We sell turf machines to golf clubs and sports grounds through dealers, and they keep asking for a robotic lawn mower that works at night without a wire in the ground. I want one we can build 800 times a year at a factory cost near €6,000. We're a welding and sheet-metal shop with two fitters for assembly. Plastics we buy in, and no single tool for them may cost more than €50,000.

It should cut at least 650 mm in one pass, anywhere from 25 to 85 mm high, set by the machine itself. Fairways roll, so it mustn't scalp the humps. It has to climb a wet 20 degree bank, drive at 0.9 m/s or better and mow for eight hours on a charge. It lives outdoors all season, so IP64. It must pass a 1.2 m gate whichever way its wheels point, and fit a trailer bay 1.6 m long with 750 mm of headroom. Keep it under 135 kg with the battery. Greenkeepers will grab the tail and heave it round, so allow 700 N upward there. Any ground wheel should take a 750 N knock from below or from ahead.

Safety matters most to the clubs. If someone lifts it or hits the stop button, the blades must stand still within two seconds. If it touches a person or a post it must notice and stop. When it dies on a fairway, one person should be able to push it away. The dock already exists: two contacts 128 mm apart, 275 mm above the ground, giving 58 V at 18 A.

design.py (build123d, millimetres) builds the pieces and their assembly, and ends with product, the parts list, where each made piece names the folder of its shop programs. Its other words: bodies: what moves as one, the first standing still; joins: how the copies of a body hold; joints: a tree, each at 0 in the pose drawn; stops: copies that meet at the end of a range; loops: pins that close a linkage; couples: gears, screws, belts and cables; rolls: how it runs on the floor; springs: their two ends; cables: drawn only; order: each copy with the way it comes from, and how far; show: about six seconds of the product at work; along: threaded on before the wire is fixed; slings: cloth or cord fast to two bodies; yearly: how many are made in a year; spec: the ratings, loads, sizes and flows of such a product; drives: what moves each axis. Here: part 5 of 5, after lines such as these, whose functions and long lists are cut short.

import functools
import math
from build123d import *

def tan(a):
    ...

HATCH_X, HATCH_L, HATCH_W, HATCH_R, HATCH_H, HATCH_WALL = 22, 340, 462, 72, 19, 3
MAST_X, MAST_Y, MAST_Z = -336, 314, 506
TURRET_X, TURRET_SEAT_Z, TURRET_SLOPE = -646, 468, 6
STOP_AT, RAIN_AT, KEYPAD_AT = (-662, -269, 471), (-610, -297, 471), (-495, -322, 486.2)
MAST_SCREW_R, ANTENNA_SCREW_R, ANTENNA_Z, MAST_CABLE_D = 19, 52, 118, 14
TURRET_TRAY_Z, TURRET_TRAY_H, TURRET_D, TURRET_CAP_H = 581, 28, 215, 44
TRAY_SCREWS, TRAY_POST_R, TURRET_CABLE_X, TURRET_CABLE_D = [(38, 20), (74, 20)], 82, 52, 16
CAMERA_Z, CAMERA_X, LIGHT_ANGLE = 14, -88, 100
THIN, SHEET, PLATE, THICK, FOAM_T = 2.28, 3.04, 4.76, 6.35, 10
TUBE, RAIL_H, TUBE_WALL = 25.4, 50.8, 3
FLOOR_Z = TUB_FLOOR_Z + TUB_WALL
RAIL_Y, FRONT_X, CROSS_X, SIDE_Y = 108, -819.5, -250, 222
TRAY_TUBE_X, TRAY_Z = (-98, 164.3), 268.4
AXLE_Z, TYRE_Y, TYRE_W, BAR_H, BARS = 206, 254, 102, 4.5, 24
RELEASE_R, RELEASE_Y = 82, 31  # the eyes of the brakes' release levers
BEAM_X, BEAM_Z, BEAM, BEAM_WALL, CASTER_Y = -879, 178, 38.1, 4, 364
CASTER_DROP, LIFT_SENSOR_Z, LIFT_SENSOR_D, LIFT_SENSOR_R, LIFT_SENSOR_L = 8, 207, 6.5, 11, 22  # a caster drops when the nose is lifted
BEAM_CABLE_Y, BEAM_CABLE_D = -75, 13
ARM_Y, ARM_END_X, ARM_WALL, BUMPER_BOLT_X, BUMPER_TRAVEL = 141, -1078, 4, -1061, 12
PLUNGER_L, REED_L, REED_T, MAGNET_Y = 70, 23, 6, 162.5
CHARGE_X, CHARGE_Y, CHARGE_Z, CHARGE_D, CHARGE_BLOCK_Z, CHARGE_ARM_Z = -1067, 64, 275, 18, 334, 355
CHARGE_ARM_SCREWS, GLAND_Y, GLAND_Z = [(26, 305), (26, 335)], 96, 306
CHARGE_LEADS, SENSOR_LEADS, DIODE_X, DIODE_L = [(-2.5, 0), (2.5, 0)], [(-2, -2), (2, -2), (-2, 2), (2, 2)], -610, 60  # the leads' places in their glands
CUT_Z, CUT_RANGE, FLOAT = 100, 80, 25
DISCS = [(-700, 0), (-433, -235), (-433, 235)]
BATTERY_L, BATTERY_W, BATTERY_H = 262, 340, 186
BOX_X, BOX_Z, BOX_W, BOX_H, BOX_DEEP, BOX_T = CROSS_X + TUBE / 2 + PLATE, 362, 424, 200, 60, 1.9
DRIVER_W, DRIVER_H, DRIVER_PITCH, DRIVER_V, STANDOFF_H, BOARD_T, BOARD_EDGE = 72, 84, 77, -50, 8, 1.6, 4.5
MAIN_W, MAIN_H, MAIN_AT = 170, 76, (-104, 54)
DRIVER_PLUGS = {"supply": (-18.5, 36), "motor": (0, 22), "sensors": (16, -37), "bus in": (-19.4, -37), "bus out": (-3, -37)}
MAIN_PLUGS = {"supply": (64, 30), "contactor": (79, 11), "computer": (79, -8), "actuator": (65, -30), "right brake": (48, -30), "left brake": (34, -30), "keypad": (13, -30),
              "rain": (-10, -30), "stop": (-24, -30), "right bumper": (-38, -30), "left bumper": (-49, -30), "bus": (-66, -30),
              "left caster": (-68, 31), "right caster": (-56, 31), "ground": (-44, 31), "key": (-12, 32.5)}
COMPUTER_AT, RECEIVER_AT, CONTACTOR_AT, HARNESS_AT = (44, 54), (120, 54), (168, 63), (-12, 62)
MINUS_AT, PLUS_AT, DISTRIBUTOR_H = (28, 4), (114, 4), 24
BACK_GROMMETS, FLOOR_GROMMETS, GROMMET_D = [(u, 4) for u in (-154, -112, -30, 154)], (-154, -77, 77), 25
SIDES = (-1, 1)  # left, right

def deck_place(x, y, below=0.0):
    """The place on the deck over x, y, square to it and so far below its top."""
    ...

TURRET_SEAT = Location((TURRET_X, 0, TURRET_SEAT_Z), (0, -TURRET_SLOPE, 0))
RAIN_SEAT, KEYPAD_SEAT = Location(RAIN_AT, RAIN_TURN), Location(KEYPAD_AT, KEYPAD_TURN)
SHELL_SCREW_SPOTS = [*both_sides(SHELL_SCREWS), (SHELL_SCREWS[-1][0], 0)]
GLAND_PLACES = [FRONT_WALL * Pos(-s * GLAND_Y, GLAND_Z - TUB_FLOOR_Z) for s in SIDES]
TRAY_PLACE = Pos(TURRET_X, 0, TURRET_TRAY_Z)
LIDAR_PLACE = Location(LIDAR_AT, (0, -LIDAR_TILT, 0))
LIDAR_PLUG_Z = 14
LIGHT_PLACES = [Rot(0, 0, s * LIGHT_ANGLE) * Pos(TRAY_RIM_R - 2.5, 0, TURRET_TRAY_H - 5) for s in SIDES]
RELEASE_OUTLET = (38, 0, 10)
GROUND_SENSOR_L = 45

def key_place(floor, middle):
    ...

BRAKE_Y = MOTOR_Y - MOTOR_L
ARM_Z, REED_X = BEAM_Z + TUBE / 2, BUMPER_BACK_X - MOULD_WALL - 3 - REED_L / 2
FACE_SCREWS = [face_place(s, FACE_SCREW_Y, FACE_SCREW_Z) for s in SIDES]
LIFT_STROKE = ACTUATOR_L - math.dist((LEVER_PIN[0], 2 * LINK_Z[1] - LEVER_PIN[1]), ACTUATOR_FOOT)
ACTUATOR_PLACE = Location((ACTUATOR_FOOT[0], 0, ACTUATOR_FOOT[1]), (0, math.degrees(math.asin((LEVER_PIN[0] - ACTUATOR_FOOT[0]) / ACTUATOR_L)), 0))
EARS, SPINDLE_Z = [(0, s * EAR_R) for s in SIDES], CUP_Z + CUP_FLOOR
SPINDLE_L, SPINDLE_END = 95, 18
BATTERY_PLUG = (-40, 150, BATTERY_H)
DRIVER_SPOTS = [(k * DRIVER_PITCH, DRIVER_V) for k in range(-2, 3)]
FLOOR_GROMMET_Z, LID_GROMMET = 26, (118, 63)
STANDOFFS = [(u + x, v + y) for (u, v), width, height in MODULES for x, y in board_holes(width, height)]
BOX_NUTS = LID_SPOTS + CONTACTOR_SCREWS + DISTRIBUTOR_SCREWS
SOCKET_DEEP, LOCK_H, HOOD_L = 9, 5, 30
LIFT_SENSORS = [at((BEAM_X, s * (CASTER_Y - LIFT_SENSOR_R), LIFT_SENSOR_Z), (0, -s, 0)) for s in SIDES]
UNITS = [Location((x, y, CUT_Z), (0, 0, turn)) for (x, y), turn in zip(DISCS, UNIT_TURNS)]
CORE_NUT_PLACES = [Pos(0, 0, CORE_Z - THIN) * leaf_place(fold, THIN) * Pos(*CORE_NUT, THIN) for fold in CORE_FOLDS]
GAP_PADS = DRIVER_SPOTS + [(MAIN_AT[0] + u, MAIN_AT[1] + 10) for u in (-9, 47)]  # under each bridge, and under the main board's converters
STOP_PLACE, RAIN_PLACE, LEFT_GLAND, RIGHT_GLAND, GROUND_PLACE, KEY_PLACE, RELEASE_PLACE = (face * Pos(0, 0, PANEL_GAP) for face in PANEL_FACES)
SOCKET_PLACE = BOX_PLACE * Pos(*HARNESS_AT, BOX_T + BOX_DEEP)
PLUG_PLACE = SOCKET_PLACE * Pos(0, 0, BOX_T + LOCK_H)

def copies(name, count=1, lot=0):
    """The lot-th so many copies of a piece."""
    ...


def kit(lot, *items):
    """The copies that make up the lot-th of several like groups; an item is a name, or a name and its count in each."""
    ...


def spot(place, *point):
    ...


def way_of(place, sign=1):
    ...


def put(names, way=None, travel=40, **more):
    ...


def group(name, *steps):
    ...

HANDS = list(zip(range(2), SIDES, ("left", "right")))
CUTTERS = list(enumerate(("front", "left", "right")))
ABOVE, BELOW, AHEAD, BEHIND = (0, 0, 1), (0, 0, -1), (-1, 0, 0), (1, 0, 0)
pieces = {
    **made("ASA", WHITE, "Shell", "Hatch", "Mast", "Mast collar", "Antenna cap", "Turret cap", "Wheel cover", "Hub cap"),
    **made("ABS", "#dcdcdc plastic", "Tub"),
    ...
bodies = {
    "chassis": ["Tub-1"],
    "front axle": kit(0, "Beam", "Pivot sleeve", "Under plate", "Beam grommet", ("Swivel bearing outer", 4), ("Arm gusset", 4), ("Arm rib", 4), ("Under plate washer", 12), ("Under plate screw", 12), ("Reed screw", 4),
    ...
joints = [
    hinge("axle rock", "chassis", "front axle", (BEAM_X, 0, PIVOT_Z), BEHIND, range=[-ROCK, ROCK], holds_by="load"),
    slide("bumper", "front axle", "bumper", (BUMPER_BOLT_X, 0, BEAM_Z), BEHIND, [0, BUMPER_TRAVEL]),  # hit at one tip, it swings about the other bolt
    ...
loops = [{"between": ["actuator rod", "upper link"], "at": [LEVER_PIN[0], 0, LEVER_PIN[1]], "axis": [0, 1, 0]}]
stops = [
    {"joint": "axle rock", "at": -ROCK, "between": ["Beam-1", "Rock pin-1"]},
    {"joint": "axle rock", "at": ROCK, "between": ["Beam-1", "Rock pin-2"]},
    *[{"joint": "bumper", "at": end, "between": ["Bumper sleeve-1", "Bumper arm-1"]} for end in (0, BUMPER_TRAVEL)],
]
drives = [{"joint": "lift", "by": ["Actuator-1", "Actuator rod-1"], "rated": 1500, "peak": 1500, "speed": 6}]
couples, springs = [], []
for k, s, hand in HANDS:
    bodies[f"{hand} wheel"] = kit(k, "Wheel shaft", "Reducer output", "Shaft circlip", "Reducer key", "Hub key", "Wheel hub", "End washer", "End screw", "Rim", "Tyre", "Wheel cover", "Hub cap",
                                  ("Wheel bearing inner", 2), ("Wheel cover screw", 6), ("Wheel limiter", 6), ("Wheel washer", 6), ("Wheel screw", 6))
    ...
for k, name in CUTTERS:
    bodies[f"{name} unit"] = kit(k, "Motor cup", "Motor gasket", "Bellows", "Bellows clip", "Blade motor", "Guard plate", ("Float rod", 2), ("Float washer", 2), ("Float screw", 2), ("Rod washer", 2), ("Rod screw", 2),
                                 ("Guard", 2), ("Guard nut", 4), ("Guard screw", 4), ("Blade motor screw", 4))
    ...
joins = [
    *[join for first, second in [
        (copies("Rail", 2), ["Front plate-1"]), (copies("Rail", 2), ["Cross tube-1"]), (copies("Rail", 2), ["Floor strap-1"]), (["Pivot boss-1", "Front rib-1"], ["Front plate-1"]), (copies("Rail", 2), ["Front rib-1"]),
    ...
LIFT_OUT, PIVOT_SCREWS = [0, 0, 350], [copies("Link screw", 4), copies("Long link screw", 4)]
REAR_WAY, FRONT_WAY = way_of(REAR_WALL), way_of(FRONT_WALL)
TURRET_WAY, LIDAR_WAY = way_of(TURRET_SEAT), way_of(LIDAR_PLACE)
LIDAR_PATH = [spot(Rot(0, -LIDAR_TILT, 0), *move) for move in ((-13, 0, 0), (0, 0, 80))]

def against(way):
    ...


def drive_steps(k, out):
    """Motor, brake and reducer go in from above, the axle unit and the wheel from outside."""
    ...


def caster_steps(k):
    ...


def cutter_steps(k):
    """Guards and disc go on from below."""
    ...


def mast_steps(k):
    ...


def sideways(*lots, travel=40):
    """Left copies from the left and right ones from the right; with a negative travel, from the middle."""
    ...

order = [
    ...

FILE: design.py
    group("deck", put("Deck plate-1"), put(copies("Deck cheek", 2), BEHIND), put(kit(0, ("Deck grommet", 3), ("Float bush", 6)), ABOVE), put(copies("Bush screw", 12), ABOVE), put(copies("Float spring", 6), ABOVE),
          *[step for k, name in CUTTERS for step in (
              group(f"cup {k + 1}", put(kit(k, "Motor cup")), put(kit(k, ("Float rod", 2)), ABOVE), put(kit(k, ("Rod washer", 2)), BELOW), put(kit(k, ("Rod screw", 2)), BELOW)),
              group(f"motor {k + 1}", put(kit(k, "Blade motor", "Blade rotor")), put(kit(k, "Spindle key"), way_of(UNITS[k] * key_place(0, 0)), 10), put(kit(k, "Motor gasket"), BELOW, 60), put(f"@cup {k + 1}", BELOW, 300)),
              put(f"@motor {k + 1}", BELOW, 100))],
          put(copies("Float washer", 6), ABOVE), put(copies("Float screw", 6), ABOVE),
          group("upper link", put("Lift shaft-1"), *sideways("Lift lever-1", "Lift lever-2", travel=80), *sideways("Upper link-1", "Upper link-2"), *sideways(copies("Link bush", 2, 2), copies("Link bush", 2, 3), travel=-10)),
          *[group(f"{hand} link", put(kit(k, "Lower link")), put(copies("Link bush", 2, k), (0, -s, 0), 10)) for k, s, hand in HANDS],
          put(["@left link"], BEHIND, 100), put(["@right link"], BEHIND, 100), put("@upper link", ABOVE, 80), *sideways(*[screws[1::2] for screws in PIVOT_SCREWS], travel=30),
          *[put(copies("Link nut", 8)[2 * k + 1::4], path=[[0, -s * 12, 0], LIFT_OUT]) for k, s, hand in HANDS]),
    put("@deck", ABOVE, 400), *[put(PIVOT_SCREWS[k][::2], path=[[0, s * 25, 0], LIFT_OUT]) for k, s, hand in HANDS],
    *[put(copies("Link nut", 8)[2 * k::4], path=[[0, -s * 12, 0], LIFT_OUT]) for k, s, hand in HANDS],
    put("Actuator pin-2", (0, 1, 0), 40), put("Actuator pin nut-2", (0, -1, 0), 15),
    # the frame is lowered into the tub
    *sideways("Housing seal-1", "Housing seal-2"), put(kit(0, "Pivot seal", ("Rock pin seal", 2)), AHEAD), put(copies("Tail seal", 6), REAR_WAY),
    group("tub", put("Tub-1"), *[put(f"Shell nut-{n + 1}", way_of(deck_place(x, y)), 20) for n, (x, y) in enumerate(SHELL_SCREW_SPOTS)], put("Rim seal-1", ABOVE), put("Vent seal-1", BELOW), put("Vent-1", BELOW), put("Vent nut-1", ABOVE),
          put(copies("Panel seal", 2, 1), FRONT_WAY), put(copies("Gland", 2), FRONT_WAY), put(copies("Panel nut", 2, 1), against(FRONT_WAY), 20), put(kit(0, "Four-hole insert", "Two-hole insert"), FRONT_WAY),
          put("Panel seal-5", BELOW), put("Ground sensor-1", BELOW, 60), put("Panel nut-5", ABOVE, 60), put(copies("Type plate", 2), REAR_WAY), put(copies("Bellows", 3), ABOVE), put(copies("Bellows clip", 3), ABOVE)),  # the clips are tightened once the cups are in
    put("@tub", BELOW, 400), put(copies("Floor washer", 9), BELOW), put(kit(0, ("Floor screw", 4), ("Tab screw", 5)), BELOW),
    put(copies("Scraper spacer", 4), REAR_WAY), put(copies("Scraper", 2), REAR_WAY), put(copies("Scraper screw", 4), REAR_WAY, 30),
    *[step for k, s, hand in HANDS for step in drive_steps(k, (0, s, 0))],

    # front axle, casters and bumper
    put(copies("Rock pin", 2), AHEAD), put(copies("Rock pin nut", 2), BEHIND, 20),
    group("front axle", put("Beam-1"), *sideways("Swivel housing-1", "Swivel housing-2"), put(copies("Swivel gusset", 2), ABOVE), put(copies("Saddle", 2), ABOVE), put("Pivot sleeve-1", AHEAD, 70),
          put(copies("Bumper arm", 2), AHEAD), put(kit(0, ("Arm gusset", 4), ("Arm rib", 4)), ABOVE), put("Pivot bush-1", AHEAD), put("Pivot bush-2", BEHIND), put("Beam grommet-1", AHEAD), *caster_steps(0), *caster_steps(1),
          put("Under plate-1", BELOW), put(copies("Under plate washer", 12), BELOW), put(copies("Under plate screw", 12), BELOW), put(copies("Bumper spring", 2), AHEAD, 190), put(copies("Plunger", 2), AHEAD, 120),
          *sideways("Reed sensor-1", "Reed sensor-2"), *sideways(copies("Reed screw", 2), copies("Reed screw", 2, 1)), put(copies("Bumper sleeve", 2), ABOVE),
          put("Bumper-1", ABOVE), put(copies("Magnet", 2), BEHIND, 10), group("core", put("Bumper core-1"), *[put(f"Core nut-{k + 1}", way_of(place), 10) for k, place in enumerate(CORE_NUT_PLACES)]),
          put("@core", BELOW), put(copies("Core screw", 8), BELOW), *[put(f"Face screw-{k + 1}", way_of(place)) for k, place in enumerate(FACE_SCREWS)], put(copies("Back screw", 4), BEHIND, 20),
          put(copies("Bumper bolt", 2), ABOVE, 50), put(copies("Bumper nut", 2), BELOW)),
    put("Pivot pin-1", AHEAD, 70), put("Pivot washer-1", BEHIND, 25), put("Pivot nut-1", BEHIND, 19), put("@front axle", AHEAD, 100), put("Axle washer-1", AHEAD), put("Axle screw-1", AHEAD),
    group("charging head", put("Charging block-1"), put(copies("Charging pin", 2), BELOW), *[put(copies(name, 2), ABOVE) for name in ("Pin nut", "Ring terminal", "Terminal nut")],
          put("Charging arm-1", ABOVE), put(copies("Block screw", 2), ABOVE), put("Arm seal-1", BEHIND)),
    put(copies("Arm spacer", 4), AHEAD), put("@charging head", AHEAD), put(copies("Arm screw", 4), path=[[-40, 0, 0], [0, 0, -25], [-300, 0, 0]]),
    # guards and discs
    *[step for k, name in CUTTERS for step in cutter_steps(k)],
    # electronics
    group("electronics", put("Electronics box-1"), put(copies("Standoff", len(STANDOFFS)) + copies("Box nut", len(BOX_NUTS)), AHEAD), put(copies("Grommet", 4), AHEAD), put(copies("Grommet", 7)[4:], BELOW), put(kit(0, ("Gap pad", len(GAP_PADS)), "Computer pad"), BEHIND),
          put(kit(0, ("Driver board", 5), "Main board", "Computer", "Receiver", "Contactor", ("Distributor", 2)), BEHIND, 70), put(kit(0, ("Board screw", len(STANDOFFS)), ("Contactor screw", 2), ("Distributor screw", 4)), BEHIND), put(copies("Lid post", 4), BEHIND)),
    put("@electronics", path=[[10, 0, 0], LIFT_OUT]), put(copies("Box screw", 4), path=[[75, 0, 0], LIFT_OUT]),
    group("lid", put("Box lid-1"), put("Grommet-8", BEHIND), put("Harness socket-1", AHEAD), put(copies("Screw lock", 2), BEHIND)), put("@lid", path=[[15, 0, 0], LIFT_OUT]), put(copies("Lid screw", 4), BEHIND, 20),
    group("battery tray", put("Battery tray-1"), put(copies("Battery post", 2), ABOVE), put(copies("Post nut", 2), BELOW)), put("@battery tray", ABOVE, 250), put(copies("Battery tray screw", 4), ABOVE),
    put("Handle-1", REAR_WAY), put(copies("Handle screw", 2), against(REAR_WAY)),
    put("Panel seal-6", REAR_WAY), put(["Key switch-1", "Switch key-1"], REAR_WAY), put("Panel nut-6", against(REAR_WAY)),
    put("Panel seal-7", against(REAR_WAY)), put(["Release control-1", "Release knob-1"], against(REAR_WAY), 50), put("Panel nut-7", REAR_WAY),
    # the shell is fitted out on the bench
    group("turret", put("Turret base-1"), put("Plug sleeve-1", path=LIDAR_PATH),
          put(["LiDAR-1", "LiDAR window-1"], path=LIDAR_PATH), put(copies("LiDAR screw", 4), against(LIDAR_WAY), 15), put("Turret tray-1", ABOVE), put(copies("Tray screw", 4), BELOW, 130),
          put("Camera-1", path=[[8, 0, 0], [0, 0, 30]]), put(kit(0, "Radio", ("Status light", 2)), ABOVE), put(copies("Module screw", 4), ABOVE), put("Cap seal-1", ABOVE), put("Turret cap-1", ABOVE), put(copies("Cap screw", 4), BELOW, 20)),
    group("shell", put("Shell-1"), put(copies("Hatch nut", 6) + ["Hatch seal-1"], ABOVE), *mast_steps(0), *mast_steps(1), put("Turret seal-1", TURRET_WAY), put("@turret", TURRET_WAY), put(copies("Turret screw", 4), against(TURRET_WAY)),
          put(["Keypad-1", "Display-1"], way_of(KEYPAD_SEAT)), put("Panel seal-1", ABOVE), put(["Stop button-1", "Stop button head-1"], ABOVE), put("Panel nut-1", BELOW),
          put("Panel seal-2", way_of(RAIN_SEAT)), put("Rain sensor-1", way_of(RAIN_SEAT)), put("Panel nut-2", way_of(RAIN_SEAT, -1))),
    put("@shell", ABOVE, 400), *[put(f"Shell {name}-{n + 1}", way_of(deck_place(x, y)), 25) for n, (x, y) in enumerate(SHELL_SCREW_SPOTS) for name in ("washer", "screw")],
    # through the hatch: the shell's harness is plugged in, then the battery goes in
    put("Harness plug-1", path=[[70, 0, 0], LIFT_OUT]), put(copies("Plug screw", 2), path=[[70, 0, 0], LIFT_OUT]), put("Battery-1", ABOVE, 250),
    group("battery bar", put("Battery bar-1"), put(copies("Battery pad", 2), BELOW)), put("@battery bar", ABOVE, 60), put(copies("Bar screw", 2), ABOVE, 60), put("Hatch-1", ABOVE), put(copies("Hatch screw", 6), ABOVE),
]


def cable(d, *corners, finish="black rubber"):
    """Straight runs with bends of 3.2 diameters; a corner is x, y, z and, off the chassis, its body."""
    points, on = [Vector(*c[:3]) for c in corners], [c[3] if len(c) > 3 else "chassis" for c in corners]
    ways = [(b - a).normalized() for a, b in zip(points, points[1:])]
    through = [(on[0], points[0], ways[0])]
    for body, point, come, go in zip(on[1:], points[1:], ways, ways[1:]):
        reach = 3.2 * d * tan(come.get_angle(go) / 2)
        through += [(body, point - come * reach, come), (body, point + go * reach, go)] if reach > 0.5 else [(body, point, go)]
    through += [(on[-1], points[-1], ways[-1])]
    return {"d": d, "finish": finish, "through": [[body, [round(v, 1) for v in point], [round(v, 3) for v in way]] for body, point, way in through]}


BOARD_X, WALL_Z = BOX_X + STANDOFF_H + BOARD_T, BOX_Z + BACK_GROMMETS[0][1]  # the boards' faces, the row of grommets behind them
PLUG_X, FLOOR_WAY_X, LID_WAY_X = BOARD_X + 6, BOX_X + FLOOR_GROMMET_Z, BOX_X + BOX_T + 44
LID_Y, LID_Z, PLUG_FACE, PLUG_Z = LID_GROMMET[0], BOX_Z + LID_GROMMET[1], HATCH_X + BATTERY_PLUG[0] - 18, TRAY_Z + SHEET + BATTERY_H + 9
HARNESS_Z = BOX_Z + BOX_H / 2 + 6  # over the top of the box
CLIP_Z = FLOOR_Z + RAIL_H + 7
TURRET_HOLE = (TURRET_SEAT * Pos(TURRET_CABLE_X, 0)).position.X
LIDAR_PLUG = [spot(LIDAR_PLACE, x, 0, LIDAR_PLUG_Z) for x in (52, 80)]


def through_gland(side, lead, end_x):
    """Through one hole of a gland's insert, and along the rail behind it."""
    return [*[spot(GLAND_PLACES[side > 0], *lead, z) for z in (70, -40)], *[(x, side * RAIL_Y - lead[0], CLIP_Z + lead[1]) for x in (-750, end_x)]]


def plug(name, height=1, board=None, dy=0, dz=0):
    """So far in front of a plug of the main board, or of that driver board."""
    (u, v), (y, z) = (MAIN_AT, MAIN_PLUGS[name]) if board is None else (DRIVER_SPOTS[board], DRIVER_PLUGS[name])
    return BOARD_X + height, u + y + dy, BOX_Z + v + z + dz


def jumper(d, height, start, end, **how):
    return cable(d, start, (BOARD_X + height, *start[1:]), (BOARD_X + height, *end[1:]), end, **how)


def pole(block, dy, dz=0):
    return BOX_X + BOX_T + DISTRIBUTOR_H, block[0] + dy, BOX_Z + block[1] + dz


def up_to_main_board(k, name):
    """The k-th of six leads through the left grommet in the box's floor."""
    x, y = FLOOR_WAY_X + 3.4 * (k // 3), FLOOR_GROMMETS[0] + 3.4 * (k % 3 - 1)
    return [(x, y, CLIP_Z), (x, y, 290), (FLOOR_WAY_X + 16, 4 * k - 160, 330), plug(name, 32.4), plug(name)]


def to_harness_plug(k, x):
    """The k-th of the shell's eight leads, from x over the box and down into the plug's hood."""
    top = spot(PLUG_PLACE, 6 * k - 21, 7.7, HOOD_L / 2)
    return [(x, top[1], HARNESS_Z), (*top[:2], HARNESS_Z), top]


PIGTAIL_ENDS = [*map(plug, ("stop", "rain", "keypad")), *[(BOARD_X + 13, COMPUTER_AT[0] + u, BOX_Z + COMPUTER_AT[1] - 29) for u in (-28.5, -9.5, 9.5)],
                *[(BOARD_X + 9.4, RECEIVER_AT[0] + 6 * s, BOX_Z + RECEIVER_AT[1] - 26) for s in SIDES]]
POLES = [(-3.6, MINUS_AT, 40, "black rubber"), (3.6, PLUS_AT, 31, "red rubber")]  # pin of a driver's supply plug, block, height of the wire, colour

# Rails
#   51.2 V, 40 A lasting, 80 A peak   battery (own fuse, protection and thermistor) -> contactor -> distributors, on 10 mm2; from there a pair of 2.5 mm2 to each
#                  driver board, with a 15 A fuse on it. The drivers draw 32 A at rated power and 64 A if all peak at once. The main board fills
#                  their capacitors through 47 ohm before the contactor closes. Above 60 V they brake by shorting their motors, and feed nothing back;
#                  the main board's converters bear 75 V, and its clamp holds the rail under that
#   51.2 V, 3 A    battery -> main board, ahead of the contactor, so that the computer stays on after a stop; the key switch turns all of its rails off
#   24 V, 3 A      main board -> stop button -> contactor coil; lift bridge and both brakes
#   12 V, 3 A      main board -> computer, LiDAR, lights, lift and ground sensors; over the bus cable, the drivers' gates and logic, so that they brake with the contactor open;
#                  a diode on each driver keeps this supply off the motors' rail
#   5 V, 2 A       main board and computer -> receiver, antennas, camera, radio, keypad, rain sensor, CAN
#   58 V, 18 A     dock -> charging pins -> ideal diode -> the battery's charge port; off the dock the pins are dead
# Drivers and inputs
#   wheel motors with Hall sensors and encoders (14 A peak): driver boards 2 and 4, one hybrid cable each
#   blade motors with Hall sensors (12 A peak): driver boards 1, 3 and 5, one hybrid cable each
#   brakes: the main board's brake switch; by hand, the release knob's Bowden cable draws their two levers together
#   lift actuator and its potentiometer: the main board's bridge
#   battery's protection board: last on the CAN bus
#   stop button: one contact in the contactor's coil and the RUN line, the other in the supply of brakes and lift
#   contactor's auxiliary contact: closes the RUN line. When RUN falls, each driver's timer shorts its motor, which stops a disc within a second;
#                  if RUN stays up with the coil off, the contactor has welded and the mower doesn't start
#   lift sensors in both swivels, ground sensor under the tail, accelerometer on the main board: any of them drops the contactor
#   reed sensors (open on a hit or a broken wire): main board. The bumper backs up LiDAR and camera, which slow the mower to 0.25 m/s near what they see
#   key switch, rain sensor, keypad: main board; LiDAR, camera, radio and lights: computer; antennas: receiver
#   all that the shell carries ends in one plug on the box's lid, under the hatch
cables = [
    # battery, charging pins and the wiring in the box
    cable(7, (PLUG_FACE, 156, PLUG_Z), (-122, 156, PLUG_Z), (-140, LID_Y + 4, LID_Z), (LID_WAY_X - 2, LID_Y + 4, LID_Z), (LID_WAY_X - 2, CONTACTOR_AT[0] - 11.5, LID_Z), finish="red rubber"),
    cable(7, (PLUG_FACE, 147, PLUG_Z), (-120, 147, PLUG_Z), (-138, LID_Y - 4, LID_Z), (LID_WAY_X - 2, LID_Y - 4, LID_Z), (LID_WAY_X + 3, *pole(MINUS_AT, 0, -4)[1:]), pole(MINUS_AT, 0, -4)),
    cable(7, (LID_WAY_X + 4, CONTACTOR_AT[0] + 9, LID_Z - 3), (LID_WAY_X + 4, *pole(PLUS_AT, 0, -4)[1:]), pole(PLUS_AT, 0, -4), finish="red rubber"),
    *[jumper(4, height + 4.5 * (k % 2), pole(block, 4.5 * k - 11, 5), plug("supply", 1, k, pin), finish=finish) for pin, block, height, finish in POLES for k in range(5)],
    *[jumper(4, 24, plug("bus out", 1, k), plug("bus in", 1, k + 1)) for k in range(4)],
    *[jumper(3, 16, plug("motor", 1, k, 9), plug("sensors", 1, k)) for k in range(5)],  # the sensor cores of each motor's hybrid cable
    cable(4, (LID_WAY_X + 1, CONTACTOR_AT[0] - 9, LID_Z + 3), (LID_WAY_X + 1, CONTACTOR_AT[0] - 9, 450), plug("supply", 37.3, dy=-2.5), plug("supply", dy=-2.5), finish="red rubber"),
    jumper(4, 30, pole(MINUS_AT, 11.5, 5), plug("supply", dy=2.5)),
    cable(3, plug("bus out", 1, 4), plug("bus out", 36, 4), (BOARD_X + 36, LID_Y, LID_Z - 6.5), (-138, LID_Y, LID_Z - 6.5), (-118, 139, PLUG_Z), (PLUG_FACE, 139, PLUG_Z)),
    cable(4, plug("contactor"), plug("contactor", 29), (BOARD_X + 29, 100, 441), (BOARD_X + 29, CONTACTOR_AT[0] - 12, 441)),  # coil, auxiliary contact and precharge
    jumper(4, 36, plug("bus"), plug("bus in", 1, 0)),
    jumper(4, 16, plug("computer"), (BOARD_X + 1, 2, 408)),
    jumper(3, 14, (BOARD_X + 1, 88, 410), (BOARD_X + 1, 112, 444)),
    *[jumper(3, 32.4, spot(SOCKET_PLACE, 6 * k - 21, 0, -SOCKET_DEEP), end) for k, end in enumerate(PIGTAIL_ENDS)],
    *[run for s, lead, finish in zip(SIDES, CHARGE_LEADS[::-1], ("black rubber", "red rubber")) for run in (
        cable(4, (CHARGE_X, s * (CHARGE_Y - 10), CHARGE_BLOCK_Z + 21), (CHARGE_X + 4, s * (CHARGE_Y - 10), 368 + s), (-1020, s * (CHARGE_Y - 10), 368 + s), (-965, 66 + 5 * s, 368 + s), (-935, GLAND_Y - lead[0], 345),
              *through_gland(1, lead, DIODE_X - DIODE_L / 2), finish=finish),
        cable(4, *[(x, RAIL_Y - lead[0], CLIP_Z) for x in (DIODE_X + DIODE_L / 2, -140)], (-130, 172 - lead[0], 400), (-130, 161, PLUG_Z + 3 * s), (PLUG_FACE, 161, PLUG_Z + 3 * s), finish=finish))],
    # wheel motors, brakes and their hand release
    *[cable(9, plug("motor", 12.4, 2 + s), (FLOOR_WAY_X - 4, s * DRIVER_PITCH, AXLE_Z), (-120, s * (BRAKE_Y + 33), AXLE_Z), (-52, s * (BRAKE_Y + 33), AXLE_Z)) for s in SIDES],
    *[cable(4, plug(f"{hand} brake"), plug(f"{hand} brake", 32.4), (FLOOR_WAY_X + 16, s * DRIVER_PITCH, 330), (FLOOR_WAY_X + 5, s * DRIVER_PITCH, 290), (FLOOR_WAY_X + 5, s * DRIVER_PITCH, 228),
            (-90, s * 30, AXLE_Z), (-38, s * 30, AXLE_Z)) for k, s, hand in HANDS],
    cable(5, spot(RELEASE_PLACE, *RELEASE_OUTLET), spot(RELEASE_PLACE * Pos(RELEASE_OUTLET), 20, 0, 0), (RELEASE_R, 210, 380), (RELEASE_R, 210, AXLE_Z), (RELEASE_R, RELEASE_Y + 3, AXLE_Z)),
    cable(1.5, *[(RELEASE_R, s * (RELEASE_Y + 3), AXLE_Z) for s in SIDES], finish="stainless steel"),
    # blade motors, each with a loop for lift and float, and the actuator
    *[cable(7, (x, y, CUT_Z + SPINDLE_Z + SPINDLE_L + 10, f"{name} unit"), (x, y, 432, f"{name} unit"), *run, (-290, side, WALL_Z - 4), (PLUG_X + 8, side, WALL_Z - 4), *end) for (x, y), name, side, run, end in (
        (DISCS[0], "front", -112, [(-640, -50, 432, "front unit"), (-560, -112, 425, "deck"), (-330, -112, 425)], [(PLUG_X + 8, 0, WALL_Z - 4), plug("motor", 14, 2)]),
        (DISCS[1], "left", -154, [(-410, -170, 432, "left unit"), (-325, -154, 425)], [plug("motor", 14, 0)]),
        (DISCS[2], "right", 154, [(-410, 170, 432, "right unit"), (-325, 154, 425)], [plug("motor", 14, 4)]))],
    cable(5, *[(*spot(ACTUATOR_PLACE, -38, y, 30), "actuator") for y in (30, 54)], (-310, 50, 250), (-280, -30, 300), (-290, -30, WALL_Z), (PLUG_X, -30, WALL_Z), plug("actuator", 6)),
    # reed and lift sensors, with a loop for the axle's rock; ground sensor and key switch
    *[cable(3, *[(x, s * y, z, "front axle") for x, y, z in ((REED_X - REED_L / 2, 157, ARM_Z), (-1046, 160, ARM_Z), (-1054, 182, 182), (-1040, 184, 160), (-985, 184, 160), (-935, 166, 215))], (-945, s * 60 - 40, 290),
            *through_gland(-1, SENSOR_LEADS[3 - k], -260), *up_to_main_board(k, f"{hand} bumper")) for k, s, hand in HANDS],
    *[cable(3, *[(*point, "front axle") for point in (*[spot(LIFT_SENSORS[k], 0, 0, LIFT_SENSOR_L + z) for z in (0, 30)], *[(x, BEAM_CABLE_Y + 1.6 * s, BEAM_Z + BEAM / 2) for x in (BEAM_X, -935)])], (-955, 4 * s - 85, 270),
            *through_gland(-1, SENSOR_LEADS[1 - k], -260), *up_to_main_board(2 + k, f"{hand} caster")) for k, s, hand in HANDS],
    cable(3, *[spot(GROUND_PLACE, 0, 0, -GROUND_SENSOR_L - z) for z in (0, 28)], (70, -100, 256), (-45, -100, 256), (-80, -110, 232), (-150, -140, 232), *up_to_main_board(5, "ground")),
    cable(3, *[spot(KEY_PLACE, 0, 0, z) for z in (-27, -39)], (150, -207, 380), (-130, -207, 380), (-130, -190, CLIP_Z), *up_to_main_board(4, "key")),
    # what the shell carries
    cable(4, spot(STOP_PLACE, 0, 0, -34), (*STOP_AT[:2], 410), (-540, -322, 410), (-328, -322, 410), (-292, -230, 440), *to_harness_plug(3, -292)),
    cable(3, *[spot(RAIN_PLACE, 0, 0, z) for z in (-14, -49)], (-540, -322, 422), (-324, -322, 422), (-284, -230, 444), *to_harness_plug(2, -284)),
    cable(4, *[spot(KEYPAD_SEAT, 0, 0, z) for z in (-12, -50)], (-320, -322, 434), (-276, -230, 448), *to_harness_plug(1, -276)),
    *[cable(3, (MAST_X, s * MAST_Y, MAST_Z + ANTENNA_Z - 18), (MAST_X, s * MAST_Y, 452), (-268, s * 200, 456), *to_harness_plug(7 * k, -268)) for k, s, hand in HANDS],
    cable(5, *LIDAR_PLUG, (TURRET_HOLE, 0, 440), (-500, -3, 448), *to_harness_plug(5, -300)),
    cable(4, (TURRET_X + 8, 4, TURRET_TRAY_Z + 17), (TURRET_X + TURRET_CABLE_X, 4, TURRET_TRAY_Z + 17), (TURRET_HOLE + 4, 5, 500), (TURRET_HOLE + 4, 5, 448), (-500, 4, 452), *to_harness_plug(6, -300)),
    cable(3, (TURRET_X + CAMERA_X + 27, -3, TURRET_TRAY_Z + 8), (TURRET_X + TURRET_CABLE_X, -3, TURRET_TRAY_Z + 8), (TURRET_HOLE + 4, -5, 500), (TURRET_HOLE + 4, -5, 458), (-500, -9, 458), *to_harness_plug(4, -300)),
    *[cable(2, spot(TRAY_PLACE * place, -3.4, 0, 2.5), (TURRET_X - 18, s * 70, TURRET_TRAY_Z + 22), (TURRET_X - 8, s * 31, TURRET_TRAY_Z + 18)) for s, place in zip(SIDES, LIGHT_PLACES)],
]

product = {
    "name": "Three-disc robotic turf mower",
    "yearly": 800,
    "pieces": pieces,
    "bodies": bodies,
    "joins": joins,
    "joints": joints,
    "stops": stops,
    "loops": loops,
    "couples": couples,
    "springs": springs,
    "slings": [[f"Bellows-{k + 1}", "chassis", f"{name} unit"] for k, name in CUTTERS],  # rubber bellows, which fold and never come taut
    "drives": drives,
    "rolls": {"along": list(AHEAD), "wheels": [[f"{hand} {joint}", f"{tyre}-{k + 1}"] for k, s, hand in HANDS for joint, tyre in (("wheel", "Tyre"), ("caster wheel", "Caster tyre"))]},
    "cables": cables,
    "order": order,
    "show": [
        {"move": {"lift": -round(LIFT_STROKE * 0.8), **{f"{name} disc": 720 for k, name in CUTTERS}}, "seconds": 1.5},
        {"move": {"roll": 700, "axle rock": 0, **{f"{name} disc": 2880 for k, name in CUTTERS}}, "seconds": 2.5, "steady": True},
        {"move": {"bumper": BUMPER_TRAVEL, "front float": 20}, "seconds": 0.5},
        {"move": {"roll": 350, "bumper": 0, "front float": 0, "left swivel": 180, "right swivel": -180, "lift": 0}, "seconds": 1.5},
    ],
    "spec": {"size": [1400, None, 650], "grams": 122000, "volts": 51.2, "watts": 250, "ip": 64, "run_hours": 8,
             "loads": [{"on": "Handle-1", "newtons": 700, "way": list(ABOVE)}, {"on": "Caster tyre-1", "newtons": 750, "way": list(ABOVE)}, {"joint": "left wheel", "newton_metres": 110}]},
}
